**Hand-over note: visit to an automation distributor**

The customer sells from a catalogue to small assembly, packing and dispensing shops. They want a table-mounted four-axis SCARA robot arm that a fitter can bolt down and run, and they expect 1,200 a year.

**Work**
- Reach 500 mm, vertical stroke 160 mm, payload 4 kg.
- The tool face must also bear 100 N downwards at full reach.
- Tool speed at least 5 m/s at full reach; repeatability ±0.02 mm.
- Shoulder at least ±115° from straight ahead; tool at least ±300°.
- Two-shift duty.
- A 4 kg load must not drop when power fails. Restart without a homing run.

**Room and mass**
- The base stands between two feeder tracks: no wider than 130 mm.
- The guard roof is 600 mm above the table.
- Mass 11.5 kg, as one person lifts it onto the bench.

**Surroundings**
- Indoors, with dust and splashes: IP54.

**Given interfaces**
- Table: four M8 threads on a 100 mm square, and two 6 mm pins 104 mm apart, 23 mm behind the square's centre.
- Grippers: 23 mm bolt circle at 45° steps, for six M4 screws and two opposite 4 mm dowels.
- Our controller stands in its own cabinet. It runs 220 V servo motors, 800 W in all, and supplies 24 V.
- Users need two 4 mm air lines and nine signal wires on the arm, near the tool.

**Cost**
- Making cost of the arm, without controller, about €2,800. The customer won't pay for special drives.

**Our means**
- We have lathes, machining centres, a small press shop and an assembly room. Around us are foundries for sand, gravity and pressure casting, forges, moulders, extruders, sheet-metal and welding shops, gear cutters, grinders, platers, gasket cutters, cable makers and the usual drive and bearing dealers.

## Design

**1. What the arm must withstand**

At full reach, 100 N puts 100 × 0.5 = 50 N m of tilt on the shoulder and 22 N m on the elbow. The payload's inertia about the shoulder is 4 × 0.5² = 1.0 kg m². With arm and rotor I estimate 2.2. Speed and repeatability will therefore size the joints, not strength.

**2. Lift only the tool**

A column that lifts the whole arm would carry an estimated 12 kg, or 120 N. A quill at the arm's end lifts the payload and itself, about 43 N. I take the quill. The links are 280 and 220 mm, and with the elbow at 140° the tool comes in to 180 mm from the shoulder.

**3. Shoulder and elbow without backlash**

One arc minute of play at 500 mm is 0.15 mm, so ordinary planetary gearheads lose. Both joints get catalogue strain wave units, 50:1, whose crossed rollers also carry the arm.

- **Speed:** 445°/s needs 3,710 rpm. A 100:1 unit would need twice that.
- **Shoulder:** size 25 with a 400 W motor. The motor gives 1.27 × 50 = 63.5 N m, so the reducer sets the limit at 39 N m rated and 98 peak. At peak, 98 / 2.2 = 45 rad/s², which reaches full speed in 0.17 s.
- **Elbow:** size 17 with 200 W, 16 N m rated and 34 peak. The payload needs 4 × 0.22² × 45 = 8.7 N m for the same ramp. If the shoulder starts too, that adds 4 × 0.22 × 0.5 × 45 = 20 N m, and the arm's own mass comes on top. So the controller must stretch the ramp when both start together at full reach.
- **Tilt:** 50 N m across the 85 mm roller circle is a couple of 590 N, before the arm's weight. The supplier must confirm the moment rating.

The elbow motor could sit in the base and drive by belt, but the belt's stretch would show at the tool. At the elbow its 0.78 kg adds only 0.78 × 0.28² = 0.06 kg m².

**4. One shaft that lifts and turns**

A separate screw and spline would need a travelling yoke. A hollow 16 mm ball screw spline does both jobs, with one driven nut let into the nose from above and one from below.

- **Lift:** a motor in line above the quill would start at 545 mm and, 95 mm long with its brake, break the 600 mm roof. So a 100 W motor stands beside it and drives the screw nut by belt, 20 to 48 teeth. Thrust is 2π × 0.32 × 2.4 / 0.016 = 300 N before losses, rated 250. At 5,000 rpm the quill moves 556 mm/s.
- **Turn:** 7.6:1 in one stage from 18 teeth of 3 mm pitch needs a 131 mm pulley, and the arm is 76 wide. Two stages do it: 28 to 80, then 18 to 48. Rated torque is 2.2 N m. A 4 kg disc of 100 mm radius has 0.02 kg m², so it gets 110 rad/s².
- The controller turns the screw nut along with the tool, or the quill would climb.

Motors, middle shaft and quill stand in one row, at 0, 55.5, 103.2, 158.7 and 220 mm from the elbow.

**5. Three hollow castings**

Base, inner arm and outer frame are sand cast in A356. Milling them from solid would break the cost aim. The base is wider inside than its 86 mm mouth, so it needs a core, which rules out pressure die casting.

The inner arm is 49 mm deep, with walls of about 6 mm. Beside the shoulder, 100 N gives 44,000 N mm × 33.5 mm / 234,000 mm⁴ = 6 MPa. The depth is there for stiffness, and zigzag ribs resist twist when the elbow is bent. The shoulder motor hangs inside the base and the base's sockets face the rear, which keeps it narrow.

**6. Cables over the arm**

Hollow motors and reducers would take the lines through the joints, but they are the special drives the customer won't pay for. A 21 mm conduit arches from base to outer arm and ends in a swivel. The lines twist up to 253° over 800 mm, or 316° a metre, so they are robot cables for 360°.

**7. Ends of travel**

- **Shoulder:** a 42CrMo4 pin under the arm meets a mild steel blade at 131.7°. Peak torque presses on the blade with 98 / 0.066 = 1,485 N. That is at most 1,485 × 29.5 / 194 = 226 MPa, so it holds, as S235 yields at 235. A runaway bends it at about 5 kN; the pin then bears 520 MPa of 900 and the castings 140 of 165, if both are ordered heat-treated. The blade is pressed in and can be driven out.
- **Elbow:** an aluminium post meets the frame's pad at 145.5°.
- **Quill:** polyurethane bumpers, 35 × 18 × 10 mm, sit in the nut pulleys about 9 mm beyond each end of the stroke. Blows go into the nuts, not the covers.

**8. Restart and power failure**

Multi-turn encoders keep their count from a lithium cell behind the rear panel. A second cell socket lets the new cell go in before the old one comes out. The lift motor has a brake.

**Making**
- Castings: A356, 1° draft on their outsides, milled and painted.
- Covers: ABS, moulded, 2.5 mm walls.
- Motor plate, adapter, carrier, collars, nut and middle pulleys: 6061, turned. The pulleys start as toothed bar.
- Middle shaft: C45, turned and ground.
- Lift motor's mount: 6061, milled. Tool motor's slide: S235, laser cut and milled.
- Pulley flanges and shoulder cap: 5052, laser cut.
- Stops: pin 42CrMo4, blades S235, post 6061, all turned, blades and post then milled. Bumper washers: S355, laser cut.
- Panel, bottom cover, tray and brackets: DC01, laser cut, bent where needed, zinc plated.
- Gaskets, bumpers and wipers: cut on steel-rule dies. Foam gaskets are 1 mm, squeezed to 0.7.
- Bought: motors, reducers, ball screw spline with nuts, belts, motor pulleys, pinion, bearings, seals, conduit, fittings, sockets, cables and screws.

**Assembly**
1. Press the blades into the base. Fit the shoulder motor to its plate, and screw the plate into the base.
2. Screw both reducers and the post to the inner arm, press in the pin, lower the arm on, and screw it from inside the base.
3. On the bench, fit nuts, quill, pulleys, belts and both small motors to the outer frame.
4. Screw the frame to the elbow reducer, then add the elbow motor.
5. Draw the harness through the conduit and plug it in while top cover and panel stand off on their cable loops.
6. Close up, fit both quill collars, bolt down and zero the axes.

For service, the panel draws out 90 mm and the top cover lifts 150 mm on these loops.

**Check against the brief**
- Reach and stroke: met, 500 and 160 mm.
- Payload 4 kg and 100 N: lift thrust met, 43 + 100 = 143 N against 250 N rated. Bearing moments to be confirmed.
- Speed: met, 7.77 rad/s × (0.5 + 0.22) m = 5.6 m/s.
- Repeatability: to be tested. One encoder step at the shoulder is 0.0005 mm at the tool.
- Angles: met, shoulder ±130°, tool ±360°.
- Two-shift duty: to be tested, the cables above all. The life of reducers, bearings and belts has to be worked out from the customer's cycle.
- Power failure: missed. The tool axis has no brake; 43 N winds it with 0.11 N m, and nothing but drag, an estimated 0.2 N m, holds it. A load of 100 N gives 0.25 N m and would creep down. So the tool axis needs a spring-applied brake too; a longer motor would foul the lift belt above it, so the brake's place has to be worked out.
- Restart without homing: met as long as the cell holds the count, 2.6 Ah / 0.2 mA = 13,000 h or 18 months.
- Base width: met, 117 mm.
- Height: met for the quill, 545 mm at its upper stop. The conduit's crown at the ends of travel is to be tested.
- Mass: missed, an estimated 12.75 kg, and about 13 with the additions named here. The drives are catalogue parts and thinner castings would cost stiffness, so I ask the buyer: may one person lift 13 kg?
- IP54: missed at the quill, which passes its bumper washers with a 1 mm gap all round. It needs a bellows above and below that lets it turn; their closed length may ask for a longer quill, for which 600 − 545 = 55 mm are free under the roof, but only 7.5 mm between tool face and table at the lower stop.
- Table: met, four 9 mm holes on a 100 mm square, pin holes 104 mm apart and 23 mm behind its centre.
- Tool face: met, six M4 and two opposite 4 mm holes on 23 mm.
- Power: met, 400 + 200 + 100 + 100 = 800 W at 220 V; brake and lamp take 24 V.
- Air and signal lines: two and nine are there, but they end above the elbow, 230 to 260 mm from the quill, so "near the tool" is missed. A bracket on the nose must carry them, with the lines led on along the arm. The lift belt runs 3 mm under the top cover's roof, so their way has to be worked out: inside, past both small motors, or outside, clear of the conduit when the elbow is folded.
- Cost: not costed. Sand castings, catalogue drives and the outside conduit serve it, but suppliers' prices and our hours must still be added up against the €2,800.

Still open: in an elbow runaway at full load the post yields and the lower cover may graze the inner arm. The post needs a buffer that stops the arm before that.

Trade-offs I accept: the rear foot bolts lie under the stop ears and need an angled key. The controller must keep the tool out of the plug zone behind the base.

I haven't yet put the tool axis's brake, the bellows, the nose bracket or the elbow's buffer into the model that follows. I hold back its release for all four, for the costing, and for the buyer's answer on the mass.

design.py (build123d, millimetres) builds the pieces and their assembly, and ends with product, the parts list, where each made piece names the folder of its shop programs. Its other words: bodies: what moves as one, the first standing still; joins: how the copies of a body hold; joints: a tree, each at 0 in the pose drawn; stops: copies that meet at the end of a range; couples: gears, screws, belts and cables; cables: drawn only; order: each copy with the way it comes from, and how far; show: about six seconds of the product at work; stands: false if it is held, hung or bolted down; mounted: what a wall, door or bench holds; part_of: the larger machine; in_place: wound, tied or threaded where it sits; yearly: how many are made in a year; spec: the ratings, loads, sizes and flows of such a product; drives: what moves each axis; tools: tool points with their payload; unit: two parts of one bought reducer or screw. Part 1 of 4:

FILE: design.py
"""Four-axis SCARA robot: 500 mm reach, 160 mm stroke, 4 kg payload."""

import math
from functools import cache

from build123d import *


# ---------------------------------------------------------------- axes
LINK1, LINK2 = 280, 220
SHOULDER, ELBOW, ROLL = -90, 58, -58
J1_RANGE, J2_RANGE, J4_RANGE = 130, 140, 360
REDUCTION = 50

# ---------------------------------------------------------------- common sizes
PITCH = {3: 0.5, 4: 0.7, 5: 0.8, 6: 1.0}
CLEAR = {3: 3.4, 4: 4.5, 5: 5.5, 6: 6.6, 8: 9}
THREAD = {3: 8, 4: 10, 5: 10, 6: 10}  # depth of blind threads
CAP_HEAD = {3: (5.5, 2.5), 4: (7, 3), 5: (8.5, 4), 6: (10, 5), 8: (13, 6)}  # ISO 4762: head, key
WASHER = {3: (3.2, 7, 0.5), 4: (4.3, 9, 0.8), 5: (5.3, 10, 1), 6: (6.4, 12, 1.6)}  # ISO 7089
CLINCH = {3: (4.2, 6.3, 1.5), 4: (5.4, 7.9, 2)}  # self-clinching nuts: hole, body, height
DRILL_POINT, REAM_STOCK = 140, 0.2
LEAD_IN = 0.5
ARM_BREAK = 0.4  # the milled edges of both arm castings that a hand meets are broken by so much
FIT = 0.02  # a pilot's clearance, off the shaft
K5 = 0.006  # a bearing journal's interference
DRAFT = 1
GASKET, GASKET_GAP, RUBBER_GAP, GASKET_PLAY = 1, 0.7, 0.8, 0.2  # free; squeezed, of foam and of rubber; play in its rebate


def circle_of(count, d, start=0.0, x=0.0, y=0.0):
    """Places at even steps on a bolt circle."""
    turns = [math.radians(start + k * 360 / count) for k in range(count)]
    return [(x + d / 2 * math.cos(t), y + d / 2 * math.sin(t)) for t in turns]


def both_sides(*places):
    return [(x, side * y) for x, y in places for side in (1, -1)]


def belt_centres(pitch, length, small, large):
    """The centre distance at which a belt of a stock length is taut."""
    free = length - pitch * (small + large) / 2
    return round((free + math.sqrt(free**2 - 2 * (pitch * (large - small) / math.pi) ** 2)) / 4, 1)


# ---------------------------------------------------------------- bought drives
# frame, across corners, flange, length, pilot, pilot height, bolt circle, bolts, shaft, shaft length, length that a built-in brake adds; sockets, or else flying leads
MOTOR_400 = dict(frame=60, corner=80, flange=8, length=90, pilot=50, spigot=3, circle=70, bolts=4, shaft=14, reach=30, brake=0, sockets=True)
MOTOR_200 = dict(MOTOR_400, length=68)
MOTOR_100 = dict(frame=40, corner=54, flange=5.5, length=68, pilot=30, spigot=2.5, circle=46, bolts=2, shaft=8, reach=25, brake=0, sockets=False)
MOTOR_BRAKED = dict(MOTOR_100, reach=20, brake=27)  # ordered with its shaft cut to 20: the top cover has no room for the usual 25
ENCODER_H, SHAFT_FLAT, SHAFT_FLAT_Z, BRAKE_DISC_D, BRAKE_DISC_T, BRAKE_DISC_Z = 20, 0.5, 5, 30, 2, 6
PLUG_L, PLUG_T, SOCKET_L, PLUG_OUT = 11, 8, 6, 4.5
# a plug's width; its lead's place on the motor: aside, above the back of the stator or brake, and turned about the shaft
POWER_PLUG, SIGNAL_PLUG, BRAKE_PLUG = dict(w=9, x=4.5, z=8, turn=0), dict(w=7, x=-5, z=0, turn=0), dict(w=6, x=0, z=12, turn=180)
KEY_W, KEY_L, KEY_Z, KEY_SUNK = 5, 14, 22, 3  # DIN 6885 A 5x5x14
HUB_Z, HUB_WEB, HUB_D = 15, 3, 22  # the wave generator's hub on the motor shaft
SEAL_D, SEAL_W, SEAL_BACK, SEAL_OVERSIZE = 24, 6, 20, 0.2  # DIN 3760 14x24x6
# hat-type strain wave units, sizes 25 and 17; the motor's holder has a spigot in the circular spline's pilot
REDUCER_25 = dict(spline=85, ring=110, proud=12, bearing=19, flange=3, cup=63, hat=88, inner=77, outer=102, first=0, screw=4, roller=4, pilot=68, spigot=2.5, o_spline=69.5, o_hat=90)
REDUCER_17 = dict(spline=60, ring=80, proud=7.5, bearing=16, flange=3, cup=43, hat=63, inner=54, outer=74, first=15, screw=3, roller=2.8, pilot=45, spigot=1.5, o_spline=47.5, o_hat=66)
SPLINE_CORD, HAT_CORD, O_GROOVE = 1, 1.5, 0.78
SPLINE_BOLTS, RING_BOLTS = 16, 12
PILOT_CORD, PILOT_GROOVE, PLATE_GROOVE_Z, ADAPTER_GROOVE_Z = 1, 1.5, 3, 10.5  # O-rings on the pilots of J1 plate and J2 adapter
# ball screw spline 1616
QUILL_D, QUILL_BORE, QUILL_LEAD = 16, 11, 16
NUT_D, NUT_FLANGE, NUT_FLANGE_T, NUT_CIRCLE, NUT_SEAT = 42, 54, 4, 48, 32.5
SCREW_NUT = dict(length=38, proud=13, body=21, circle=25.5)
SPLINE_NUT = dict(length=46.4, proud=12, body=30, circle=25)
NUT_GREASE_Z, NUT_GREASE_W, NUT_GREASE_DEPTH, NUT_PORT = -7.5, 4, 1, 2  # ring groove and ports, from the face of the nose

# ---------------------------------------------------------------- base
FOOT_W, FOOT_T, FOOT_FRONT, FOOT_CORNER = 115, 20, -50.5, 4
FOOT_REAR = FOOT_FRONT + FOOT_W
FOOT_PITCH, FOOT_SEAT, FOOT_SPOT = 100, 18.5, 16
FOOT_HOLES = [(x * FOOT_PITCH / 2, FOOT_FRONT + FOOT_W / 2 + y * FOOT_PITCH / 2) for y in (-1, 1) for x in (-1, 1)]
REAR_SPOT, REAR_SPOT_OFF = 50, 17.5  # the rear bolts' faces are cut from the side, under the ears
REAR_SPOTS = [(x + math.copysign(REAR_SPOT_OFF, x), y) for x, y in FOOT_HOLES[2:]]
DOWEL_D, DOWEL_DEPTH, DOWEL_AT, DOWEL_SLOT = 6, 8, (52, 30), 2
BARREL_R, BAND_R, BAND_Z, BASE_TOP = 56.5, 57.5, 131, 149
BASE_WALL, BASE_FLOOR, BASE_CEILING, BASE_MOUTH = 5, 10, 118, 86
HOUSING_W, HOUSING_H, HOUSING_Y = 85, 127, 125
HOUSING_ROOM, HOUSING_END, WINDOW_W, WINDOW_Z = 71, 10, 58, (13, 110)
REBATE_W = 3  # round the window and the mouth, for their gaskets
BASE_GLAND, GLAND_SEAT, GLAND_SPOT = (0, 98), 123.5, 33
STOP_R, STOP_D, STOP_H, STOP_NOSE = 66, 10, 9.5, 2  # the J1 stop under the inner arm
STOP_SHANK, STOP_SUNK, STOP_PRESS, STOP_ROOT, STOP_BOSS = 12, 25, 0.03, 0.8, 24
# It meets one of two mild steel blades, which stand in ears behind the barrel and bend in an overrun
BLADE_R, BLADE_ANGLE, BLADE_D, BLADE_T, BLADE_ROOT, BLADE_SEAT, BLADE_SUNK = 67, 40, 16, 9, 2, 125.5, 28
BLADE_H, BLADE_SPOT, DRIFT_D, DRIFT_OFF = 33.5, 18, 6.5, 4.5
BLADES = [(side * BLADE_R * math.sin(math.radians(BLADE_ANGLE)), BLADE_R * math.cos(math.radians(BLADE_ANGLE))) for side in (1, -1)]
DRIFT_HOLES = [(x + math.copysign(DRIFT_OFF, x), y) for x, y in BLADES]  # a bent blade is driven out through them
EAR_X, EAR_Y, EAR_Z, EAR_R = (30, 55), 64, 92, 12
BOTTOM_W, BOTTOM_R, BOTTOM_T, BOTTOM_SUNK, BOTTOM_PLAY = 93, 14, 1.5, 5, 0.5
BOTTOM_HOLES = both_sides((38, 38), (-38, 38))
PLATE_D, PLATE_T, PLATE_BOSS, PLATE_POCKET = 102, 8, 8, 56
PLATE_HOLES = circle_of(8, 94, 22.5)
# rear panel, as (x, z)
PANEL_W, PANEL_Z, PANEL_T, PANEL_THREAD = 78, (7, 119), 3, 7
PANEL_HOLES = [(side * 34.2, z) for z in (12, 63, 114) for side in (1, -1)]
POWER_AT, SIGNAL_AT, USER_AT, EARTH_AT, BUTTON_AT = (9.5, 60), (-15.5, 94), (-20.5, 60), (7, 88), (7, 102)
AIR_INLETS = [(22, 102), (22, 86)]
# flange sockets: panel hole, screw pitch, flange, coupling thread and its length, pin, and the rings of pins as (count, diameter)
SHELL_20 = dict(hole=29, pitch=29.4, flange=38, thread=31.8, length=22, pin=1.6, rings=((11, 19), (5, 9.6), (1, 0)))  # MIL-DTL-5015, insert 20-29
M23 = dict(hole=20.2, pitch=20, flange=26, thread=22.4, length=19, pin=1, rings=((12, 14), (6, 7), (1, 0)))
ROUND_SOCKETS, ROUND_FLANGE_T, ROUND_BACK = [(POWER_AT, SHELL_20), (SIGNAL_AT, M23)], 2.5, 14
SOCKET_GASKET, SOCKET_GAP = 0.5, 0.4  # rubber under each socket and fitting, free and squeezed
DSUB_BODY, DSUB_CUT, DSUB_PITCH, DSUB_FLANGE = (19.3, 10.7), (20.2, 11.6), 25, (38, 20)  # D-sub, shell E, IEC 60807, with the wide flange of the sealed kind
AIR_THREAD, AIR_FLATS, AIR_SEAL = 9, 11, 12  # miniature bulkhead union for 4 mm tube, M9x0.75
AIR_HOLE, BUTTON_HOLE, GLAND_HOLE, LAMP_HOLE = AIR_THREAD + 0.3, 7.2, 22.4, 6.3
TRAY_W, TRAY_L, TRAY_H, TRAY_T, TRAY_Z = 55, 66, 20, 1.5, 18
TRAY_HOLES = [(side * 19, 34) for side in (1, -1)]
BOARD_W, BOARD_L, BOARD_T, BOARD_Y, STANDOFF_H = 54, 36, 1.6, 79, 6
BOARD_HOLES = both_sides((23, 14), (-23, 14))
BOARD_PLUGS = {"J1": (1, 13.5), "J2": (-10, -3), "J3": (10, -3), "J4": (-10, -11.5), "J5": (10, -11.5), "J6": (21, 5.5), "J7": (22.5, -1)}
CELL_D, CELL_L, CELL_X, CELL_Y = 14.5, 50.5, -2.5, 106.5  # ER14505

# ---------------------------------------------------------------- inner arm: x toward J2
ARM_Z, ARM_T, ARM_R1, ARM_R2, ARM_NECK, ARM_EDGE = 160, 49, 57.5, 45, 12, 2.5
ARM_TOP = ARM_Z + ARM_T
ARM_WALL, ARM_RIB, RIB_FEET = 5.5, 4.5, (82, 132, 182)
DISH_D, DISH_FLOOR, DISH_DEPTH, DISH_EDGE, GREASE_BORE = 93, 84, 12, 3, 66
CAP_D, CAP_T, CAP_REBATE = 82, 2, 71
CAP_HOLES = circle_of(4, 75, 45)
J1_RING_OUT, J2_RING_OUT, HAT_RELIEF, J2_RELIEF, J2_FLOOR = 4.5, 2.5, 1.5, 5.5, 180
ARM_TIP, ARM_GREASE_Z, ARM_GREASE_DEPTH = LINK1 + ARM_R2, 189.5, 15
POST_X, POST_W, POST_R, POST_H, POST_EDGE = LINK1 - 72, 15, 3, 15, 1
POST_SUNK, POST_SPIGOT, POST_SPIGOT_L, POST_THREAD, POST_BOSS, POST_SCREW_Z, POST_SINK = 1.5, 14, 24, 14, 27, 176, 13
POST_FLOOR = ARM_TOP - POST_SUNK - POST_SPIGOT_L - 0.5
J1_FACE = ARM_Z - J1_RING_OUT - REDUCER_25["proud"]  # mounting faces of the circular splines
J2_FACE = ARM_TOP + J2_RING_OUT + REDUCER_17["proud"]
J1_HAT = ARM_Z - J1_RING_OUT + REDUCER_25["bearing"] + REDUCER_25["flange"]  # and of the flexsplines
J2_HAT = ARM_TOP + J2_RING_OUT - REDUCER_17["bearing"] - REDUCER_17["flange"]
PLATE_RECESS, PLATE_Z, MOUTH_Z = PLATE_D + 0.6, J1_FACE - PLATE_T, BASE_CEILING - 4
J1_MOTOR_Z = PLATE_Z - PLATE_BOSS

# ---------------------------------------------------------------- belt drives
# GT belts, by pitch: pitch line over the land, back, and the tooth: its depth, its flank's radius and centre, the radii at its tip and root
TOOTH = {3: dict(line=0.38, back=1.2, depth=1.14, flank=1.52, centre=0.61, tip=0.85, root=0.25), 2: dict(line=0.25, back=0.8, depth=0.75, flank=1, centre=0.4, tip=0.555, root=0.15)}
BELT_W, FACE_W, FLANGE_T, BREAK = 9, 10, 1, 0.3
J3_BELT = dict(pitch=3, length=432, small=20, large=48)
J4_BELT1 = dict(pitch=2, length=224, small=28, large=80)
J4_BELT2 = dict(pitch=3, length=225, small=18, large=48)
J3_X = LINK2 - belt_centres(**J3_BELT)
MIDDLE_X = LINK2 - belt_centres(**J4_BELT2)
J4_X = MIDDLE_X - belt_centres(**J4_BELT1)
J3_BELT_Z, J4_BELT1_Z, J4_BELT2_Z = 327, 241, 211  # lower edges of the teeth
MOTOR_FLANGE, SET_SCREW_L, SET_SCREW_ANGLES = 22, 4, (0, 90)  # each set screw bears on a flat of the shaft
NUT_STEP, NUT_PULLEY_FLANGE, NUT_HUB, NUT_HUB_L, NUT_RECESS, NUT_PULLEY_BORE = 41, 49, 38, 5, 3, 17
LIP_D, LIP_T, FLANGE_PLAY = 42.6, 0.6, 0.1  # the lips that are staked over the flanges
NUT_CUP, NUT_CUP_Z, NUT_SCREW_Z, NUT_PULLEY_HOLE, NUT_PULLEY_SINK = 37.5, 3, -0.1, 3.5, 6
BUMPER_SEAT, BUMPER_SEAT_H = 34, 3.5  # at the cup's floor it grips the quill's bumper; above, the bumper has room to bulge
NUT_PULLEY_HOLES = circle_of(4, (SCREW_NUT["circle"] + SPLINE_NUT["circle"]) / 2, 45)
MIDDLE_HUB, MIDDLE_HUB_L, KEY_HOLE, SHAFT_COLLAR = 18, 3, 5, 12
LOWER_BEARING, UPPER_BEARING = (6, 15, 5, 8.9), (10, 19, 5, 12.9)  # 696 and 6800: bore, outside, width, inner ring
LOWER_BEARING_Z, UPPER_BEARING_Z, BEARING_FLOAT, SHAFT_END_D, SHAFT_TOP = 204, 222.9, 0.3, 8, 250.5
SMALL_KEY_W, SMALL_KEY_L, SMALL_KEY_SUNK = 2, 10, 1.2  # DIN 6885 A 2x2x10
MIDDLE_KEYS = (244, 215.5)  # their heights
CARRIER_D, CARRIER_Z, CARRIER_FLOOR = 49, 200, 2.5
CARRIER_COLLAR, CARRIER_COLLAR_Z, CARRIER_TRAVEL = 55, (209.5, 212.5), 1.2  # the collar presses a foam ring onto the lower cover's floor, wherever the carrier is set
CARRIER_WINDOW, CARRIER_WINDOW_X, CARRIER_WINDOW_Z, CARRIER_RELIEF, CARRIER_THROAT = 32, -11, (210.5, 222), 13, 17
CARRIER_FLARE, CARRIER_FLARE_X = 38, 10  # the window is wider where the belt's runs spread toward the quill
KEY_HOLES = circle_of(4, 39)
CARRIER_HOLES = KEY_HOLES[1:]
SLIDE_L, SLIDE_W, SLIDE_T, TENSION = 48, 61, 5, 3  # TENSION: travel of the slots
SLIDE_HOLES = both_sides((15, 26), (-15, 26))
J2_MOTOR_Z, J3_MOTOR_Z, J4_MOTOR_Z = 238, 318.5, 257
MOUNT_W, MOUNT_T, MOUNT_POCKET = 40, 7, 41  # the bridge from which the J3 motor hangs
ADAPTER_D, ADAPTER_T, ADAPTER_SHOULDER, ADAPTER_BORE, ADAPTER_PLAY, ADAPTER_HUB_ROOM = 61, 5.5, 48, 46, 0.1, 26

# ---------------------------------------------------------------- outer arm: x from J2 toward the quill
FRAME_W, FRAME_REAR, FRAME_Z, FRAME_TOP, FRAME_CORNER = 76, -74, 228, 312, 8
NOSE_R, NOSE_Z, NOSE_STEP, SHOULDER_X = 34, 235, 185, LINK2 - 11
WAIST_R, WAIST_Z, WAIST_SLOPE, WAIST_EDGE = 26.5, (247, 301), 3.5, 4
SIDE_PANEL, SIDE_PANEL_Z, SIDE_PANEL_R, SIDE_PANEL_DEPTH, SIDE_PANEL_EDGE = (-53, 192), (242, 300), 8, 2, 3
BOSS_D, BOSS_Z, PAD_W, PAD_X, PAD_Z = 65, 213, 63, 92, 220
ROOM_W, ROOM_X, ROOM_R, FLOOR_Z = 63, (-67.5, 188), 10, 235
J2_SEAT_X, J2_RECESS, J2_RECESS_Z = (-33, 32.5), 62, 229
WELL_L, WELL_W, LEDGE_Y, LEDGE_L, SHELF_L, SHELF_T, SHELF_Z = 45, 46, 21.5, 42, 11, 8, 302
TAIL_POCKET, TAIL_POCKET_Z, SHAFT_SLOT, SILL_L, SILL_H = 42, 223, 15, 8, 4
TIP_POCKET, TIP_POCKET_X, TIP_POCKET_L, TIP_POCKET_Z = 18, J4_X + 5, 4, 231  # under the J4 motor's shaft, and its way in
NUT_HOLES = circle_of(6, NUT_CIRCLE, 0, LINK2)
GREASE_X, GREASE_Z, GREASE_DEPTH, GREASE_THREAD = 202, (243, 305), 31, 8
REAR_SHELF_X, REAR_SHELF_L, ARM_EARTHS, BRACKET_SCREWS = -56, 32, both_sides((-55.5, -26)), both_sides((-45, 27))
BRACKET_X, BRACKET_T, BRACKET_ARM, BRACKET_Z = (-49, -2.5), 1.5, (23.5, 30.5), (307.5, 322.5)
# the sockets of the J3 and J4 leads, across the bracket
ROW_Z, ROW_PITCH, ROW_PLAY, ROW_MOUTH, ROW_SOCKET_L, ROW_BARB = 315, 10.5, 0.1, 4, 12, 0.4
ROW = {"J3 motor": (2, POWER_PLUG), "J3 encoder": (1, SIGNAL_PLUG), "brake": (0, BRAKE_PLUG), "J4 encoder": (-1, SIGNAL_PLUG), "J4 motor": (-2, POWER_PLUG)}
COVER_WALL, COVER_TOP, COVER_EDGE, NOTCH_W, NOTCH_WALL, NOTCH_Z = 2.5, 342, 6.5, 7.5, 2.2, 317.5
COVER_RIM, COVER_FOOT, NOTCH_EDGE, GASKET_W, GASKET_EYE = FRAME_TOP + GASKET_GAP, 8, 1, 4, 15
NOTCH_ROOT = COVER_WALL / 2  # inside the top cover, where the channels meet its walls and roof
COVER_SCREWS, CORNER_SCREWS = both_sides((197, 34.7), (66, 34.7)), both_sides((-69, 33))
COVER_NOTCHES = [(x, y, math.copysign(turn, y)) for places, turn in ((COVER_SCREWS, 90), (CORNER_SCREWS, 135)) for x, y in places]
LOWER_Z, LOWER_REAR, LOWER_CORNER, LOWER_EDGE, CARRIER_HOLE = 206, 127, 10, 4, 51.5
LOWER_SCREWS, LOWER_NOTCH_Z = both_sides((196, 34.3)), 215.5
LOWER_REAR_SCREWS, LOWER_REAR_NOTCH_Z = both_sides((131.5, 22)), 222.5
FRONT_NOTCHES, REAR_NOTCHES = [(x, y, math.copysign(90, y)) for x, y in LOWER_SCREWS], [(x, y, 180) for x, y in LOWER_REAR_SCREWS]
STEP_R, STEP_GAP = 1, (0.55, 0.8)  # the lower gasket's bends over the frame's step, and its room there below and above
STEP_RISER = NOSE_Z - FRAME_Z - 2 * STEP_R - GASKET
CARRIER_SEAL, CARRIER_SEAL_T = 55.5, 1.5
# Each bumper turns with its nut's pulley. Its washer lies flush in the cover's hole, which the collars pass too; a felt wiper runs on the washer's rim
BUMPER_BORE, BUMPER_WASHER, BUMPER_HOLE = 18, 2, 40
BUMPER_H = COVER_TOP - BUMPER_WASHER - J3_BELT_Z - NUT_CUP_Z
WIPER_D, WIPER_SUNK, WIPER_T, WIPER_GRIP = 46, 1.2, 1.5, 0.4
ARM_GLAND, DSUB_X, LAMP_X = (-52, 0), -11, 37
AIR_OUTLETS = both_sides((-38, 22))
GLAND_H, GLAND_D, GLAND_THREAD, GLAND_BORE, GLAND_TAIL, GLAND_FLATS, CONDUIT_D = 33, 28, 22, 17, 11, 27, 21
SWIVEL_Z, SWIVEL_PLAY = 9, 0.1  # where the fitting on the arm parts into its body and its turning head
# The steel bracket under the top cover's fittings; its leg is screwed to the frame's rear wall, and its tongue carries the harness's tie
LEG_T, LEG_X, LEG_W, LEG_Z, LEG_WING, LEG_ARM = 1.5, -69.5, 34, 299, 7, 5
LEG_SCREWS, LEG_HOLE, LEG_STUD, LEG_SEAT_W, LEG_SEAT_Z, REAR_FLAT_Z = [(10, 305), (-10, 305)], 5, (11, 320), 41, 293, 296  # places as (y, z)
JOGGLE_Z, JOGGLE_ANGLE, TONGUE_W, TIE_Z, LEG_WASHER = 296.5, 45, 12, 275.6, (4.3, 10, 1)
TIE_W, TIE_T, TONGUE_NECK, TONGUE_L, TONGUE_T, TONGUE_LIP = 3.6, 1.2, 5, 5, LEG_T, 0.6
LEG_TOP = COVER_TOP - COVER_WALL - LEG_T

# ---------------------------------------------------------------- quill
TOOL_Z, COLLAR_D, TOOL_FLANGE_H, TOOL_LIP, TOOL_LIP_D = 97, 35, 20, 2, 14
TOOL_HOLES = circle_of(8, 23, 22.5)
TOOL_DOWELS = [TOOL_HOLES[1], TOOL_HOLES[5]]
TOOL_THREADS = [p for p in TOOL_HOLES if p not in TOOL_DOWELS]
TOOL_THREAD_DEPTH, TOOL_DOWEL_D, TOOL_DOWEL_DEPTH = 8, 4, 6
SLIT_Z, SLIT_W, CLAMP_X, CLAMP_Z, CLAMP_SEAT, CLAMP_BORE = 8.5, 2, 12.3, 15.2, 7.5, 7.5
LOCK_PIN_D, LOCK_PIN_L, LOCK_PIN_ANGLE = 4, 10, 235  # through the flange's solid half into the quill
TOP_COLLAR_Z, TOP_COLLAR_H, TOP_STEP_D, TOP_STEP_H, TOP_DOME, TOP_WEB, TOP_SCREW_Z = 431.5, 24, 23, 5.5, 11, 3.5, 12
TOP_SCREW_ANGLES = (85, 205, 325)
QUILL_Z = TOOL_Z + TOOL_LIP
QUILL_L = TOP_COLLAR_Z + TOP_COLLAR_H - TOP_WEB - QUILL_Z
BALL_R, SPLINE_GROOVES = 1.2, circle_of(4, QUILL_D + 1.2, 10)
HELIX_START, HELIX_TURNS = -4, 20  # so that the nut stays on it down to the stop
DOG_D, DOG_L, DOG_HOLE, DOG_SCREW_L = 2.5, 2.25, 2.6, 10  # ISO 4028 M4: the dog points of the top collar's screws stand in holes of the quill


# ================================================================ sketches and cutters
UP = (Align.CENTER, Align.CENTER, Align.MIN)
CUT = Mode.SUBTRACT


def level(z):
    return Plane.XY.offset(z)


def across(y):
    """The plane at that y, with x and z as its axes; it faces -y."""
    return Plane.XZ.offset(-y)


def outline(points, plane=Plane.XY):
    """A closed outline; a third number rounds that corner."""
    with BuildSketch(plane) as sketch:
        Polygon(*[p[:2] for p in points], align=None)
        for x, y, radius in (p for p in points if len(p) > 2):
            fillet(sketch.vertices().sort_by_distance((x, y, 0))[0], radius)
    return sketch.sketch


def chamfered(points):
    """The points of a turned contour; a third number chamfers that corner."""
    out = []
    for k, p in enumerate(points):
        if len(p) == 2:
            out.append(p)
            continue
        for q in (points[k - 1], points[(k + 1) % len(points)]):
            share = p[2] / math.dist(p[:2], q[:2])
            out.append((p[0] + (q[0] - p[0]) * share, p[1] + (q[1] - p[1]) * share))
    return out


def section(points):
    """Half the section of a round piece, as (r, z)."""
    return outline(chamfered(points), Plane.XZ)


def oblong(x0, x1, y0, y1, radius=0, plane=Plane.XY):
    return outline([(x, y, radius) if radius else (x, y) for x, y in ((x0, y0), (x1, y0), (x1, y1), (x0, y1))], plane)


def discs(places, d, plane=Plane.XY):
    with BuildSketch(plane) as sketch:
        with Locations(*places):
            Circle(d / 2)
    return sketch.sketch


def slots(places, d, travel, plane=Plane.XY, turn=0):
    with BuildSketch(plane) as sketch:
        with Locations(*places):
            SlotCenterToCenter(travel, d, rotation=turn)
    return sketch.sketch


def hexagon(flats, z):
    with BuildSketch(level(z)) as sketch:
        RegularPolygon(flats / 2, 6, major_radius=False, rotation=30)
    return sketch.sketch


def point_of(d):
    return d / 2 / math.tan(math.radians(DRILL_POINT / 2))


def core_depth(d, depth):
    """How deep the tap drill goes under a blind thread."""
    return depth + 2 * PITCH[d]


@cache
def tapped(d, depth=None, drilled=None):
    """A blind thread with its tap drill, from z = 0 downward."""
    depth, core = depth or THREAD[d], d - PITCH[d]
    drilled = drilled or core_depth(d, depth)
    with BuildPart() as hole:
        revolve(section([(0, 0), (d / 2, 0), (d / 2, -depth), (core / 2, -depth), (core / 2, -drilled), (0, -drilled - point_of(core))]))
    return hole.part


@cache
def reamed(d, depth):
    """A blind dowel hole with its pilot drill, from z = 0 downward."""
    core, drilled = d - REAM_STOCK, depth + 1
    with BuildPart() as hole:
        revolve(section([(0, 0), (d / 2, 0), (d / 2, -depth), (core / 2, -depth), (core / 2, -drilled), (0, -drilled - point_of(core))]))
    return hole.part


@cache
def seat(d, depth, lead=LEAD_IN):
    """A flat-bottomed bore with its lead-in, from z = 0 downward."""
    with BuildPart() as hole:
        revolve(section([(0, 0), (d / 2 + lead, 0), (d / 2, -lead), (d / 2, -depth), (0, -depth)]))
    return hole.part


def sink(cutter, places, z, under=False):
    """Cuts a hole at each place, from the face at z; under: into a face that looks down."""
    with Locations(*[Location((x, y, z), (180 * under, 0, 0)) for x, y in places]):
        add(cutter, mode=CUT)


def pierce(places, d, z0, z1):
    extrude(discs(places, d, level(z0)), z1 - z0, mode=CUT)


def bolt_circle(unit, which, x=0):
    """The reducer's holes: "inner" in the circular spline, "outer" through the bearing ring."""
    return circle_of(SPLINE_BOLTS, unit["inner"], 0, x) if which == "inner" else circle_of(RING_BOLTS, unit["outer"], unit["first"], x)


J1_SPLINE_SCREWS = [p for k, p in enumerate(bolt_circle(REDUCER_25, "inner")) if k % 2 or k % 8 == 0]  # the ten that a key reaches past the motor and its plugs
J1_GUIDE = circle_of(1, REDUCER_25["inner"], 270)  # a stud that leads the spline's holes onto the plate's


def pilot_groove(pilot, z):
    """The section of an O-ring's groove in a pilot."""
    return oblong(pilot / 2 - O_GROOVE * PILOT_CORD, pilot / 2, z, z + PILOT_GROOVE, 0, Plane.XZ)


def motor_holes(motor):
    return circle_of(motor["bolts"], motor["circle"], 45)


def shifted(places, x, y=0):
    return [(p[0] + x, p[1] + y) for p in places]


def lean(length):
    return abs(length) * math.tan(math.radians(DRAFT))


# ================================================================ base
def base_ears():
    """Both ears as one drafted block across the housing."""
    wide, narrow, slope = EAR_X[1] + lean(EAR_Y), EAR_X[1], lean(EAR_Y)
    with BuildPart() as ears:
        extrude(outline([(0, EAR_Z - slope), (EAR_Y, EAR_Z, 3), (EAR_Y, HOUSING_H - slope), (0, HOUSING_H)], Plane.YZ), wide, both=True)
        extrude(outline([(-wide, 0), (wide, 0), (narrow, EAR_Y, EAR_R), (-narrow, EAR_Y, EAR_R)]), HOUSING_H, mode=Mode.INTERSECT)
    return ears.part


@cache
def base_body():
    """The base's outside, as cast; it parts at y = 0."""
    half, front, rear = FOOT_W / 2, FOOT_FRONT, FOOT_REAR
    ridge = half + lean(front)
    side = [(half - FOOT_CORNER, front), (half, front + FOOT_CORNER), (ridge, 0), (ridge - lean(rear), rear - FOOT_CORNER), (half - FOOT_CORNER, rear)]
    plan = side + [(-x, y) for x, y in reversed(side)]
    with BuildPart() as body:
        revolve(outline([(0, 0), (BARREL_R + 4, 0), (BARREL_R + 4, FOOT_T - 0.5), (BARREL_R, FOOT_T + 2, 4), (BARREL_R, BAND_Z + 1), (0, BAND_Z + 1)], Plane.XZ))
        extrude(outline([(front, 0), (rear, 0), (rear, FOOT_T + lean(front) - lean(rear)), (0, FOOT_T + lean(front)), (front, FOOT_T)], Plane.YZ), FOOT_W, both=True)
        extrude(outline(plan), BASE_TOP, mode=Mode.INTERSECT)
        # band under the reducer
        revolve(outline([(0, BAND_Z - 5), (-front - 1.5, BAND_Z - 5), (BAND_R, BAND_Z, 3), (BAND_R, BASE_TOP, 6), (0, BASE_TOP)], Plane.XZ))
        # cable housing and the ears of the J1 stop blades
        ends = [(y, HOUSING_W / 2 - lean(y), HOUSING_H - lean(y)) for y in (0, HOUSING_Y)]
        loft([outline([(-w, 0), (w, 0), (w, h, 5), (-w, h, 5)], across(y)) for y, w, h in ends])
        add(base_ears())
    return body.part


@cache
def base_room():
    """What the core leaves hollow."""
    r = BARREL_R - BASE_WALL
    with BuildPart() as room:
        extrude(oblong(-HOUSING_ROOM / 2, HOUSING_ROOM / 2, BASE_FLOOR, BASE_CEILING + 1, 4, across(25)), -(HOUSING_Y - HOUSING_END - 25))
        fillet(room.edges().group_by(Axis.Y)[-1], 3)
        for side in (1, -1):  # the ears reach inward, round the blades' seats
            extrude(oblong(*sorted((side * EAR_X[0], side * EAR_X[1])), 0, EAR_Y, 4, level(EAR_Z)), HOUSING_H - EAR_Z, mode=CUT)
        revolve(outline([(0, BASE_FLOOR), (r, BASE_FLOOR, 3), (r, BASE_CEILING - 6, 3), (BASE_MOUTH / 2 - 3, BASE_CEILING), (0, BASE_CEILING)], Plane.XZ))
        split(bisect_by=across(FOOT_FRONT + BASE_WALL), keep=Keep.BOTTOM)
        extrude(window_plan(0, across(HOUSING_Y)), HOUSING_END)
        Cylinder(BASE_MOUTH / 2, BASE_FLOOR, align=UP)
    return room.part


def bottom_plan(more=0.0):
    half = BOTTOM_W / 2 + more
    return oblong(-half, half, -half, half, BOTTOM_R + more)


def window_plan(more=0.0, plane=Plane.XY):
    return oblong(-WINDOW_W / 2 - more, WINDOW_W / 2 + more, WINDOW_Z[0] - more, WINDOW_Z[1] + more, 4 + more, plane)


def dowel_slot():
    return slots([(-DOWEL_AT[0], DOWEL_AT[1])], DOWEL_D, DOWEL_SLOT)


def make_base():
    with BuildPart() as base:
        add(base_body())
        add(base_room(), mode=CUT)
        # seat of the J1 motor plate
        pierce([(0, 0)], PLATE_RECESS, PLATE_Z, BASE_TOP)
        sink(seat(BASE_MOUTH, PLATE_Z - MOUTH_Z), [(0, 0)], PLATE_Z)
        sink(tapped(4), PLATE_HOLES, PLATE_Z)
        # seats of the stop blades and of the conduit's fitting
        pierce(BLADES, BLADE_SPOT, BLADE_SEAT, HOUSING_H)
        sink(seat(BLADE_D, BLADE_SUNK, BREAK), BLADES, BLADE_SEAT)
        pierce(DRIFT_HOLES, DRIFT_D, EAR_Z - 2, BLADE_SEAT)
        pierce([BASE_GLAND], GLAND_SPOT, GLAND_SEAT, HOUSING_H)
        pierce([BASE_GLAND], GLAND_HOLE, BASE_CEILING, HOUSING_H)
        # foot
        pierce(FOOT_HOLES, CLEAR[8], 0, FOOT_T + 2)
        pierce(FOOT_HOLES[:2], FOOT_SPOT, FOOT_SEAT, FOOT_T + 3)
        pierce(REAR_SPOTS, REAR_SPOT, FOOT_SEAT, FOOT_T + 3)
        sink(reamed(DOWEL_D, DOWEL_DEPTH), [DOWEL_AT], 0, under=True)
        extrude(dowel_slot(), DOWEL_DEPTH, mode=CUT)
        extrude(bottom_plan(BOTTOM_PLAY), BOTTOM_SUNK, mode=CUT)
        sink(tapped(3), BOTTOM_HOLES, BOTTOM_SUNK, under=True)
        # bottom cover and rear panel seat on metal; their gaskets lie in rebates, inside the screws
        pierce([(0, 0)], BASE_MOUTH + 2 * REBATE_W, BOTTOM_SUNK, BOTTOM_SUNK + GASKET_GAP)
        extrude(window_plan(REBATE_W, across(HOUSING_Y)), GASKET_GAP, mode=CUT)
        with Locations(*[Location((x, HOUSING_Y, z), (-90, 0, 0)) for x, z in PANEL_HOLES]):
            add(tapped(3, PANEL_THREAD), mode=CUT)
    return base.part


def motor_bore(top):
    """Pilot of a 60 mm motor, seat of the lip seal and shaft hole, from the motor's face."""
    pilot, step = MOTOR_400["pilot"] / 2, MOTOR_400["spigot"] + 0.3
    return [(pilot, 0, LEAD_IN), (pilot, step), (SEAL_D / 2, step, LEAD_IN), (SEAL_D / 2, step + SEAL_W), (SEAL_BACK / 2, step + SEAL_W), (SEAL_BACK / 2, top)]


def motor_plate_contour():
    """Outside and bore of the J1 motor plate, from the motor's face."""
    face, boss, spigot = PLATE_BOSS + PLATE_T, (BASE_MOUTH - 2 * FIT) / 2, (REDUCER_25["pilot"] - FIT) / 2
    top, floor = face + REDUCER_25["spigot"], face - 4
    outside = [(boss, 0, LEAD_IN), (boss, PLATE_BOSS), (PLATE_D / 2, PLATE_BOSS, LEAD_IN), (PLATE_D / 2, face, LEAD_IN), (spigot, face), (spigot, top, LEAD_IN)]
    return outside, motor_bore(floor) + [(PLATE_POCKET / 2, floor), (PLATE_POCKET / 2, top, LEAD_IN)]


def turned(outside, bore):
    """Revolves a ring from its outside and its bore, both listed upward."""
    revolve(section(outside + bore[::-1]))


def make_j1_motor_plate():
    with BuildPart() as plate:
        turned(*motor_plate_contour())
        pierce(PLATE_HOLES, CLEAR[4], PLATE_BOSS, PLATE_BOSS + PLATE_T)
        revolve(pilot_groove(BASE_MOUTH, PLATE_GROOVE_Z), mode=CUT)
        pierce(J1_SPLINE_SCREWS + J1_GUIDE, CLEAR[4], 0, PLATE_BOSS + PLATE_T)
        sink(tapped(4), motor_holes(MOTOR_400), 0, under=True)
    return plate.part


def make_bottom_cover():
    with BuildPart() as cover:
        extrude(bottom_plan(), BOTTOM_T)
        pierce(BOTTOM_HOLES, CLEAR[3], 0, BOTTOM_T)
    return cover.part


def make_ring_gasket(bore, rebate):
    with BuildPart() as gasket:
        Cylinder(rebate / 2 - GASKET_PLAY, GASKET, align=UP)
        pierce([(0, 0)], bore, 0, GASKET)
    return gasket.part


def make_bottom_gasket():
    return make_ring_gasket(BASE_MOUTH, BASE_MOUTH + 2 * REBATE_W)


def panel_plan():
    return oblong(-PANEL_W / 2, PANEL_W / 2, *PANEL_Z, 4)


def socket_holes(shell, centre=(0, 0)):
    half = shell["pitch"] / 2
    return shifted(both_sides((half, half), (-half, half)), *centre)


def jack_holes(x, y, upright=False):
    return [(x, y + side * DSUB_PITCH / 2) if upright else (x + side * DSUB_PITCH / 2, y) for side in (1, -1)]


SOCKET_SCREWS = [p for centre, shell in ROUND_SOCKETS for p in socket_holes(shell, centre)]
PANEL_TAPPED = SOCKET_SCREWS + TRAY_HOLES + jack_holes(*USER_AT, True)


def make_rear_panel():
    with BuildPart() as panel:
        extrude(panel_plan(), PANEL_T)
        pierce(PANEL_HOLES, CLEAR[3], 0, PANEL_T)
        for centre, shell in ROUND_SOCKETS:
            pierce([centre], shell["hole"], 0, PANEL_T)
        pierce(PANEL_TAPPED, 3, 0, PANEL_T)
        pierce(AIR_INLETS, AIR_HOLE, 0, PANEL_T)
        pierce([BUTTON_AT], BUTTON_HOLE, 0, PANEL_T)
        pierce([EARTH_AT], 4, 0, PANEL_T)
        extrude(dsub_cutout(*USER_AT, True), PANEL_T, mode=CUT)
    return panel.part


def make_panel_gasket():
    with BuildPart() as gasket:
        extrude(window_plan(REBATE_W - GASKET_PLAY), GASKET)
        extrude(window_plan(), GASKET, mode=CUT)
    return gasket.part


TRAY_STANDOFFS, TRAY_CLIP = shifted(BOARD_HOLES, 0, BOARD_Y - HOUSING_Y), (0, CELL_Y - HOUSING_Y)


def make_battery_tray():
    t = TRAY_T
    with BuildPart() as tray:
        extrude(outline([(-TRAY_L, 0), (0, 0, 2 * t), (0, TRAY_H), (-t, TRAY_H), (-t, t, t), (-TRAY_L, t)], Plane.YZ), TRAY_W / 2, both=True)
        pierce([*TRAY_STANDOFFS, TRAY_CLIP], CLINCH[3][0], 0, t)
        extrude(discs([(x, z - TRAY_Z) for x, z in TRAY_HOLES], CLEAR[3], across(0)), t, mode=CUT)
    return tray.part


def make_battery_board():
    with BuildPart() as board:
        extrude(oblong(-BOARD_W / 2, BOARD_W / 2, -BOARD_L / 2, BOARD_L / 2), BOARD_T)
        pierce(BOARD_HOLES, 3.2, 0, BOARD_T)
    return board.part


# ================================================================ inner arm
@cache
def arm_body():
    """The inner arm's outside, as cast; it parts at its underside."""
    with BuildPart() as body:
        with BuildSketch(level(ARM_Z)) as plan:
            Circle(ARM_R1)
            with Locations((LINK1 / 2, 0)):
                SlotCenterToCenter(LINK1, 2 * ARM_R2)
            fillet(plan.vertices().filter_by_position(Axis.X, 1, ARM_R1), ARM_NECK)
        extrude(amount=ARM_T, taper=DRAFT)
        fillet(body.edges().group_by(Axis.Z)[-1], ARM_EDGE)
    return body.part


@cache
def arm_pockets():
    """The pockets between the zigzag ribs, and the one under J2."""
    half, depth = ARM_R2 - ARM_WALL - 0.5, ARM_T - ARM_WALL
    feet = [(x, half * (-1) ** k) for k, x in enumerate(RIB_FEET)]
    with BuildPart() as pockets:
        with BuildSketch(level(ARM_Z)) as plan:
            add(oblong(0, LINK1, -half, half))
            Circle(ARM_R1 + 4, mode=CUT)
            add(discs([(LINK1, 0)], 2 * ARM_R2 + 2), mode=CUT)
            add(discs([(STOP_R, 0)], STOP_BOSS), mode=CUT)
            with Locations((POST_X, 0)):  # the post's boss, on a cross rib
                Circle(POST_BOSS / 2, mode=CUT)
                Rectangle(ARM_RIB - 1, 3 * half, mode=CUT)
            for (xa, ya), (xb, yb) in zip(feet, feet[1:]):
                with Locations(((xa + xb) / 2, 0)):
                    Rectangle(3 * half, ARM_RIB - 1, rotation=math.degrees(math.atan2(yb - ya, xb - xa)), mode=CUT)
            fillet(plan.vertices(), 5)
        extrude(amount=depth, taper=1.5)
        fillet(pockets.edges().group_by(Axis.Z)[-1], 3)
        with Locations((LINK1, 0, ARM_Z)):
            Cone(half, half - 1, J2_FLOOR - ARM_Z, align=UP)
        fillet(pockets.edges().filter_by_position(Axis.Z, J2_FLOOR - 0.1, J2_FLOOR + 0.1).filter_by(GeomType.CIRCLE), 3)
    return pockets.part


def post_pocket():
    """It keeps the stop post from turning."""
    half = POST_W / 2 + 0.1
    return oblong(POST_X - half, POST_X + half, -half, half, POST_R + 0.1, level(ARM_TOP))


@cache
def arm_dish():
    """The hollow over J1, as cast, with its blended rim."""
    floor, far = ARM_TOP - DISH_DEPTH + CAP_T, DISH_D / 2 + 2 * DISH_EDGE
    with BuildPart() as dish:
        revolve(outline([(0, floor), (DISH_FLOOR / 2, floor), (DISH_D / 2, ARM_TOP, DISH_EDGE), (far, ARM_TOP), (far, ARM_TOP + 1), (0, ARM_TOP + 1)], Plane.XZ))
    return dish.part


def make_inner_arm():
    floor = ARM_TOP - DISH_DEPTH
    with BuildPart() as arm:
        add(arm_body())
        add(arm_pockets(), mode=CUT)
        # J1: dish with the cap's seat, grease room, and the reducer's pocket from below
        add(arm_dish(), mode=CUT)
        pierce([(0, 0)], DISH_FLOOR, floor, floor + CAP_T)
        pierce([(0, 0)], GREASE_BORE, J1_HAT, floor)
        pierce([(0, 0)], CAP_REBATE, floor - RUBBER_GAP, floor)
        sink(tapped(3), CAP_HOLES, floor)
        sink(seat(REDUCER_25["ring"], J1_HAT - ARM_Z), [(0, 0)], ARM_Z, under=True)
        pierce([(0, 0)], REDUCER_25["hat"], J1_HAT, J1_HAT + HAT_RELIEF)
        sink(tapped(4), bolt_circle(REDUCER_25, "outer"), J1_HAT, under=True)
        sink(seat(STOP_SHANK, STOP_SUNK), [(STOP_R, 0)], ARM_Z, under=True)
        # J2: the reducer's pocket from above
        sink(seat(REDUCER_17["ring"], ARM_TOP - J2_HAT), [(LINK1, 0)], ARM_TOP)
        pierce([(LINK1, 0)], REDUCER_17["hat"], J2_HAT - J2_RELIEF, J2_HAT)
        sink(tapped(3), bolt_circle(REDUCER_17, "outer", LINK1), J2_HAT)
        with Locations(Location((ARM_TIP, 0, ARM_GREASE_Z), (0, 90, 0))):  # grease way to the J2 reducer
            add(tapped(4, GREASE_THREAD, ARM_GREASE_DEPTH), mode=CUT)
        # stop post
        extrude(post_pocket(), -POST_SUNK, mode=CUT)
        pierce([(POST_X, 0)], POST_SPIGOT, POST_FLOOR, ARM_TOP)
        pierce([(POST_X, 0)], CLEAR[6], POST_SCREW_Z, POST_FLOOR)
        pierce([(POST_X, 0)], POST_SINK, ARM_Z, POST_SCREW_Z)
    return arm.part


def make_j1_cap():
    with BuildPart() as cap:
        Cylinder(CAP_D / 2, CAP_T, align=UP)
        pierce(CAP_HOLES, CLEAR[3], 0, CAP_T)
    return cap.part


def make_cap_gasket():
    return make_ring_gasket(GREASE_BORE, CAP_REBATE)


def solid_contour(outside):
    return outside, [(0, outside[0][1]), (0, outside[-1][1])]


def stop_pin_contour():
    """z = 0 is the casting's face; the shank is pressed home to the floor of its hole."""
    shank = (STOP_SHANK + STOP_PRESS) / 2
    return solid_contour([(shank, -STOP_SUNK, 1), (shank, 0), (STOP_D / 2, 0), (STOP_D / 2, STOP_H)])


def make_stop_pin():
    with BuildPart() as pin:
        turned(*stop_pin_contour())
        fillet(pin.edges().filter_by_position(Axis.Z, -0.1, 0.1).sort_by(SortBy.RADIUS)[0], STOP_ROOT)
        fillet(pin.edges().group_by(Axis.Z)[-1], STOP_NOSE)
    return pin.part


def stop_blade_contour():
    """z = 0 is the ear's face; the shank is pressed home to the floor of its hole."""
    r = (BLADE_D + STOP_PRESS) / 2
    return solid_contour([(r, -BLADE_SUNK, 1), (r, BLADE_H, LEAD_IN)])


def make_j1_stop_blade():
    """The flats face the arm's pin. It yields just above their rounded root, before the pin or a casting does."""
    with BuildPart() as blade:
        turned(*stop_blade_contour())
        for side in (1, -1):
            flat, far = side * BLADE_T / 2, side * BLADE_D
            extrude(outline([(flat, BLADE_ROOT, BLADE_ROOT), (far, BLADE_ROOT), (far, BLADE_H), (flat, BLADE_H)], Plane.XZ), BLADE_D, both=True, mode=CUT)
    return blade.part


def post_plan():
    return oblong(-POST_W / 2, POST_W / 2, -POST_W / 2, POST_W / 2, POST_R)


def post_spigot():
    r = (POST_SPIGOT - FIT) / 2
    return [(r, -POST_SPIGOT_L, LEAD_IN), (r, 0)]


def make_stop_post():
    """The spigot takes the blow; the screw only keeps the post in."""
    with BuildPart() as post:
        extrude(post_plan(), POST_H + POST_SUNK)
        fillet(post.edges().group_by(Axis.Z)[-1], POST_EDGE)
        turned(*solid_contour(post_spigot()))
        sink(tapped(6, POST_THREAD), [(0, 0)], -POST_SPIGOT_L, under=True)
    return post.part

# ================================================================ outer arm
def arm_plan(z, rear=FRAME_REAR, corner=FRAME_CORNER, inset=0.0, ridge=0.0):
    """The outer arm from above: straight sides that sweep in to the round nose."""
    half, nose, bend = FRAME_W / 2 - inset, NOSE_R - inset, FRAME_CORNER
    sweep = math.acos(1 - (FRAME_W / 2 - NOSE_R) / (2 * bend))
    turn = (SHOULDER_X + (bend - inset) * math.sin(sweep), half - (bend - inset) * (1 - math.cos(sweep)))
    end = SHOULDER_X + 2 * bend * math.sin(sweep)
    with BuildSketch(level(z)) as plan:
        with BuildLine():
            back = [(rear + inset - ridge, 0)] if ridge else []
            Polyline((SHOULDER_X, half), (rear + inset, half), *back, (rear + inset, -half), (SHOULDER_X, -half))
            for side in (1, -1):
                RadiusArc((SHOULDER_X, side * half), (turn[0], side * turn[1]), side * (bend - inset))
                RadiusArc((turn[0], side * turn[1]), (end, side * nose), -side * (bend + inset))
                Line((end, side * nose), (LINK2, side * nose))
            ThreePointArc((LINK2, nose), (LINK2 + nose, 0), (LINK2, -nose))
        make_face()
        fillet([v for v in plan.vertices() if abs(v.X - rear - inset) < 0.01], corner - inset)
    return plan.sketch


def waist():
    """The hollow round the front of the nose."""
    low, high = WAIST_Z
    far, fall = NOSE_R + WAIST_SLOPE * 2, WAIST_SLOPE * (NOSE_R + WAIST_SLOPE * 2 - WAIST_R) / (NOSE_R - WAIST_R)
    with BuildPart() as hollow:
        revolve(outline([(WAIST_R, low + WAIST_SLOPE, 3), (far, low + WAIST_SLOPE - fall), (far, high - WAIST_SLOPE + fall), (WAIST_R, high - WAIST_SLOPE, 3)], Plane.XZ))
        extrude(outline([(far + 5, -far), (far + 5, far), (-1, far), (7, 0), (-1, -far)]), FRAME_TOP, mode=Mode.INTERSECT)
        ends = [f for f in hollow.faces().filter_by(GeomType.PLANE)]
        fillet([e for f in ends for e in f.edges() if math.hypot(e.center().X, e.center().Y) < far - 1], 2.5)
    return hollow.part.moved(Pos(LINK2, 0, 0))


@cache
def frame_body():
    """The frame's outside, as cast; it parts at y = 0."""
    with BuildPart() as body:
        extrude(arm_plan(FRAME_Z, ridge=lean(FRAME_W / 2)), FRAME_TOP - FRAME_Z)
        add(waist(), mode=CUT)
        middles = [(edge, edge.position_at(0.5) - Vector(LINK2, 0, 0)) for edge in body.edges(Select.LAST).filter_by_position(Axis.Z, WAIST_Z[0] - 1, WAIST_Z[1] + 1)]
        fillet([edge for edge, p in middles if p.X > 0.01 and math.hypot(p.X, p.Y) > NOSE_R - 0.01], WAIST_EDGE)
        for side in (1, -1):  # sunk side panels with blended rims
            floor = across(side * (FRAME_W / 2 - SIDE_PANEL_DEPTH))
            extrude(oblong(*SIDE_PANEL, *SIDE_PANEL_Z, SIDE_PANEL_R, floor), -side * (SIDE_PANEL_DEPTH + 0.5), taper=-50, mode=CUT)
            fillet(body.edges(Select.LAST).group_by(Axis.Y)[-(side > 0)], SIDE_PANEL_EDGE)
    return body.part


def pad_plan(z):
    """The J2 boss and the pad ahead of it."""
    with BuildSketch(level(z)) as plan:
        Circle(BOSS_D / 2)
        add(oblong(0, PAD_X, -PAD_W / 2, PAD_W / 2))
        fillet(plan.vertices().filter_by_position(Axis.X, 1, BOSS_D / 2), 10)
        fillet(plan.vertices().group_by(Axis.X)[-1], 2)
    return plan.sketch


J3_SCREWS, J4_SCREWS, CARRIER_SCREWS = shifted(SLIDE_HOLES, J3_X), shifted(SLIDE_HOLES, J4_X), shifted(CARRIER_HOLES, MIDDLE_X)
LEDGE_Z = J4_MOTOR_Z - SLIDE_T
SHELVES_X = sorted({x for x, _ in J3_SCREWS})


def seat_plan(x, length, side, z):
    """A ledge or shelf on one wall of the frame's hollow."""
    return oblong(x - length / 2, x + length / 2, *sorted((side * LEDGE_Y, side * (ROOM_W / 2 + 5))), 3, level(z))


@cache
def frame_room():
    """The frame's hollow with its motor seats."""
    half = ROOM_W / 2
    with BuildPart() as room:
        extrude(oblong(*ROOM_X, -half, half, ROOM_R, level(FLOOR_Z)), FRAME_TOP - FLOOR_Z)
        extrude(oblong(NOSE_STEP - SILL_L, LINK2, -half, half, 0, level(FLOOR_Z)), SILL_H, mode=CUT)  # sill that joins the floor to the nose
        fillet(room.edges().group_by(Axis.Z)[0], 2.5)
        extrude(oblong(J3_X - WELL_L / 2, J3_X + WELL_L / 2, -WELL_W / 2, WELL_W / 2, 4, level(FRAME_Z)), FLOOR_Z - FRAME_Z)
        extrude(oblong(*J2_SEAT_X, -half, half, 0, level(FLOOR_Z)), J2_MOTOR_Z - FLOOR_Z, mode=CUT)
        for side in (1, -1):
            extrude(seat_plan(J4_X, LEDGE_L, side, FLOOR_Z), LEDGE_Z - FLOOR_Z, mode=CUT)
            for x, length in [(REAR_SHELF_X, REAR_SHELF_L), *[(x, SHELF_L) for x in SHELVES_X]]:
                extrude(seat_plan(x, length, side, SHELF_Z), -SHELF_T, mode=CUT)
    return room.part


def step_line(off=0.0):
    """The frame's underside at the step to the nose, as (x, z), or a line that lies off from it."""
    return [(LOWER_REAR, FRAME_Z - off), (NOSE_STEP + off, FRAME_Z - off, STEP_R + off), (NOSE_STEP + off, NOSE_Z - off, STEP_R + GASKET - off), (LINK2 + FRAME_W, NOSE_Z - off)]


def tip_pocket(z=0):
    return slots([(TIP_POCKET_X, 0)], TIP_POCKET, TIP_POCKET_L, level(z))


def leg_seat(z=0):
    """In the rear wall, for the leg of the fitting bracket; it stays bare."""
    return oblong(LEG_X, LEG_X + 2 * ROOM_R, -LEG_SEAT_W / 2, LEG_SEAT_W / 2, 3, level(z))


def make_outer_frame():
    with BuildPart() as frame:
        add(frame_body())
        extrude(pad_plan(PAD_Z), FRAME_Z - PAD_Z)
        extrude(discs([(0, 0)], BOSS_D, level(BOSS_Z)), PAD_Z - BOSS_Z)
        extrude(outline([*step_line(), (LINK2 + FRAME_W, FRAME_Z - 1), (LOWER_REAR, FRAME_Z - 1)], Plane.XZ), FRAME_W, both=True, mode=CUT)
        add(frame_room(), mode=CUT)
        # J2: seat of the circular spline, sealing bore of the motor adapter
        sink(seat(REDUCER_17["spline"], J2_FACE - BOSS_Z), [(0, 0)], BOSS_Z, under=True)
        sink(seat(ADAPTER_BORE, J2_RECESS_Z - J2_FACE), [(0, 0)], J2_RECESS_Z)
        pierce([(0, 0)], J2_RECESS, J2_RECESS_Z, J2_MOTOR_Z)
        pierce(bolt_circle(REDUCER_17, "inner"), CLEAR[3], J2_FACE, J2_RECESS_Z)
        pierce(motor_holes(MOTOR_200), 4, PAD_Z, J2_MOTOR_Z)
        # seats of the J3 and J4 motors, carrier slots, connector bracket, earth
        pierce(J3_SCREWS + ARM_EARTHS, 4, SHELF_Z - SHELF_T, SHELF_Z)
        pierce(BRACKET_SCREWS, 3, SHELF_Z - SHELF_T, SHELF_Z)
        sink(tapped(4), J4_SCREWS, LEDGE_Z)
        pierce([(J3_X, 0)], TAIL_POCKET, TAIL_POCKET_Z, FRAME_Z)
        extrude(tip_pocket(TIP_POCKET_Z), FLOOR_Z - TIP_POCKET_Z, mode=CUT)
        extrude(slots(CARRIER_SCREWS, CLEAR[4], CARRIER_TRAVEL, level(FRAME_Z)), FLOOR_Z - FRAME_Z, mode=CUT)
        extrude(slots([(MIDDLE_X, 0)], SHAFT_SLOT, TENSION, level(FRAME_Z)), FLOOR_Z - FRAME_Z, mode=CUT)
        # rear wall: seat of the fitting bracket, and a flat outside for its screws' sealing washers
        extrude(leg_seat(LEG_SEAT_Z), FRAME_TOP - LEG_SEAT_Z, mode=CUT)
        extrude(oblong(FRAME_REAR - 2, FRAME_REAR, -FRAME_W / 2, FRAME_W / 2, 0, level(REAR_FLAT_Z)), FRAME_TOP - REAR_FLAT_Z, mode=CUT)
        extrude(discs(LEG_SCREWS, LEG_HOLE, Plane.YZ.offset(FRAME_REAR)), LEG_X - FRAME_REAR, mode=CUT)
        # nose: one bore for both nuts, and grease ways to the ring groove of each
        sink(seat(NUT_D, FRAME_TOP - NOSE_Z), [(LINK2, 0)], FRAME_TOP)
        sink(seat(NUT_D, 1), [(LINK2, 0)], NOSE_Z, under=True)
        sink(tapped(3), NUT_HOLES + COVER_SCREWS + CORNER_SCREWS, FRAME_TOP)
        sink(tapped(3), NUT_HOLES + LOWER_SCREWS, NOSE_Z, under=True)
        pierce(LOWER_REAR_SCREWS, 3, FRAME_Z, FLOOR_Z)
        with Locations(*[Location((GREASE_X, side * FRAME_W / 2, z), (-90 * side, 0, 0)) for z in GREASE_Z for side in (1, -1)]):
            add(tapped(4, GREASE_THREAD, GREASE_DEPTH), mode=CUT)
    return frame.part


def adapter_contour():
    """The spigot centres the motor in the circular spline itself; the frame's bore only seals, and the motor clamps the shoulder."""
    shoulder, face, neck, spigot = J2_MOTOR_Z - J2_RECESS_Z, J2_MOTOR_Z - J2_FACE, (ADAPTER_BORE - ADAPTER_PLAY) / 2, (REDUCER_17["pilot"] - FIT) / 2
    end, step, room = face + REDUCER_17["spigot"], face - 1, HUB_Z - 2
    outside = [(ADAPTER_D / 2, 0, LEAD_IN), (ADAPTER_D / 2, ADAPTER_T, LEAD_IN), (ADAPTER_SHOULDER / 2, ADAPTER_T), (ADAPTER_SHOULDER / 2, shoulder), (neck, shoulder), (neck, step - LEAD_IN), (spigot, step), (spigot, end, BREAK)]
    return outside, motor_bore(room) + [(ADAPTER_HUB_ROOM / 2, room), (ADAPTER_HUB_ROOM / 2, end, LEAD_IN)]


def make_j2_motor_adapter():
    with BuildPart() as adapter:
        turned(*adapter_contour())
        revolve(pilot_groove(ADAPTER_BORE, ADAPTER_GROOVE_Z), mode=CUT)
    return adapter.part


def notch(x, y, way, z, height, more=0.0):
    """A screw's channel in a cover, open toward the angle way, and at a corner to both sides; it widens as it leaves z."""
    reach, width = 16, NOTCH_W + 2 * more
    with BuildPart() as channel:
        with BuildSketch(level(z)):
            with Locations(Location((x, y), way)):
                if way % 90:
                    with Locations((reach / math.sqrt(2), 0)):
                        RectangleRounded(reach + width, reach + width, width / 2, rotation=45)
                else:
                    with Locations((reach / 2, 0)):
                        SlotCenterToCenter(reach, width)
        extrude(amount=height, taper=-DRAFT)
    return channel.part


def cut_notches(skin, notches, *floors):
    """The channels' edges are blended; those of their floors stay sharp."""
    add(notches, mode=CUT)
    fillet([edge for edge in skin.edges(Select.NEW) if all(abs(edge.center().Z - z) > 0.01 for z in floors)], NOTCH_EDGE)


def quill_hole():
    """The quill's hole in a cover with the rebate of its wiper, from the outside."""
    with BuildPart() as hole:
        revolve(section([(0, 0), (WIPER_D / 2, 0), (WIPER_D / 2, -WIPER_SUNK), (BUMPER_HOLE / 2, -WIPER_SUNK), (BUMPER_HOLE / 2, -COVER_WALL), (0, -COVER_WALL)]))
    return hole.part


def top_notches(z, more=0.0):
    return [notch(x, y, turn, z, COVER_TOP + 1 - z, more) for x, y, turn in COVER_NOTCHES]


@cache
def top_cover_skin():
    with BuildPart() as skin:
        extrude(arm_plan(COVER_RIM), COVER_TOP - COVER_RIM, taper=DRAFT)
        fillet(skin.edges().group_by(Axis.Z)[-1], COVER_EDGE)
        cut_notches(skin, top_notches(NOTCH_Z), NOTCH_Z)
        sink(quill_hole(), [(LINK2, 0)], COVER_TOP)
    return skin.part
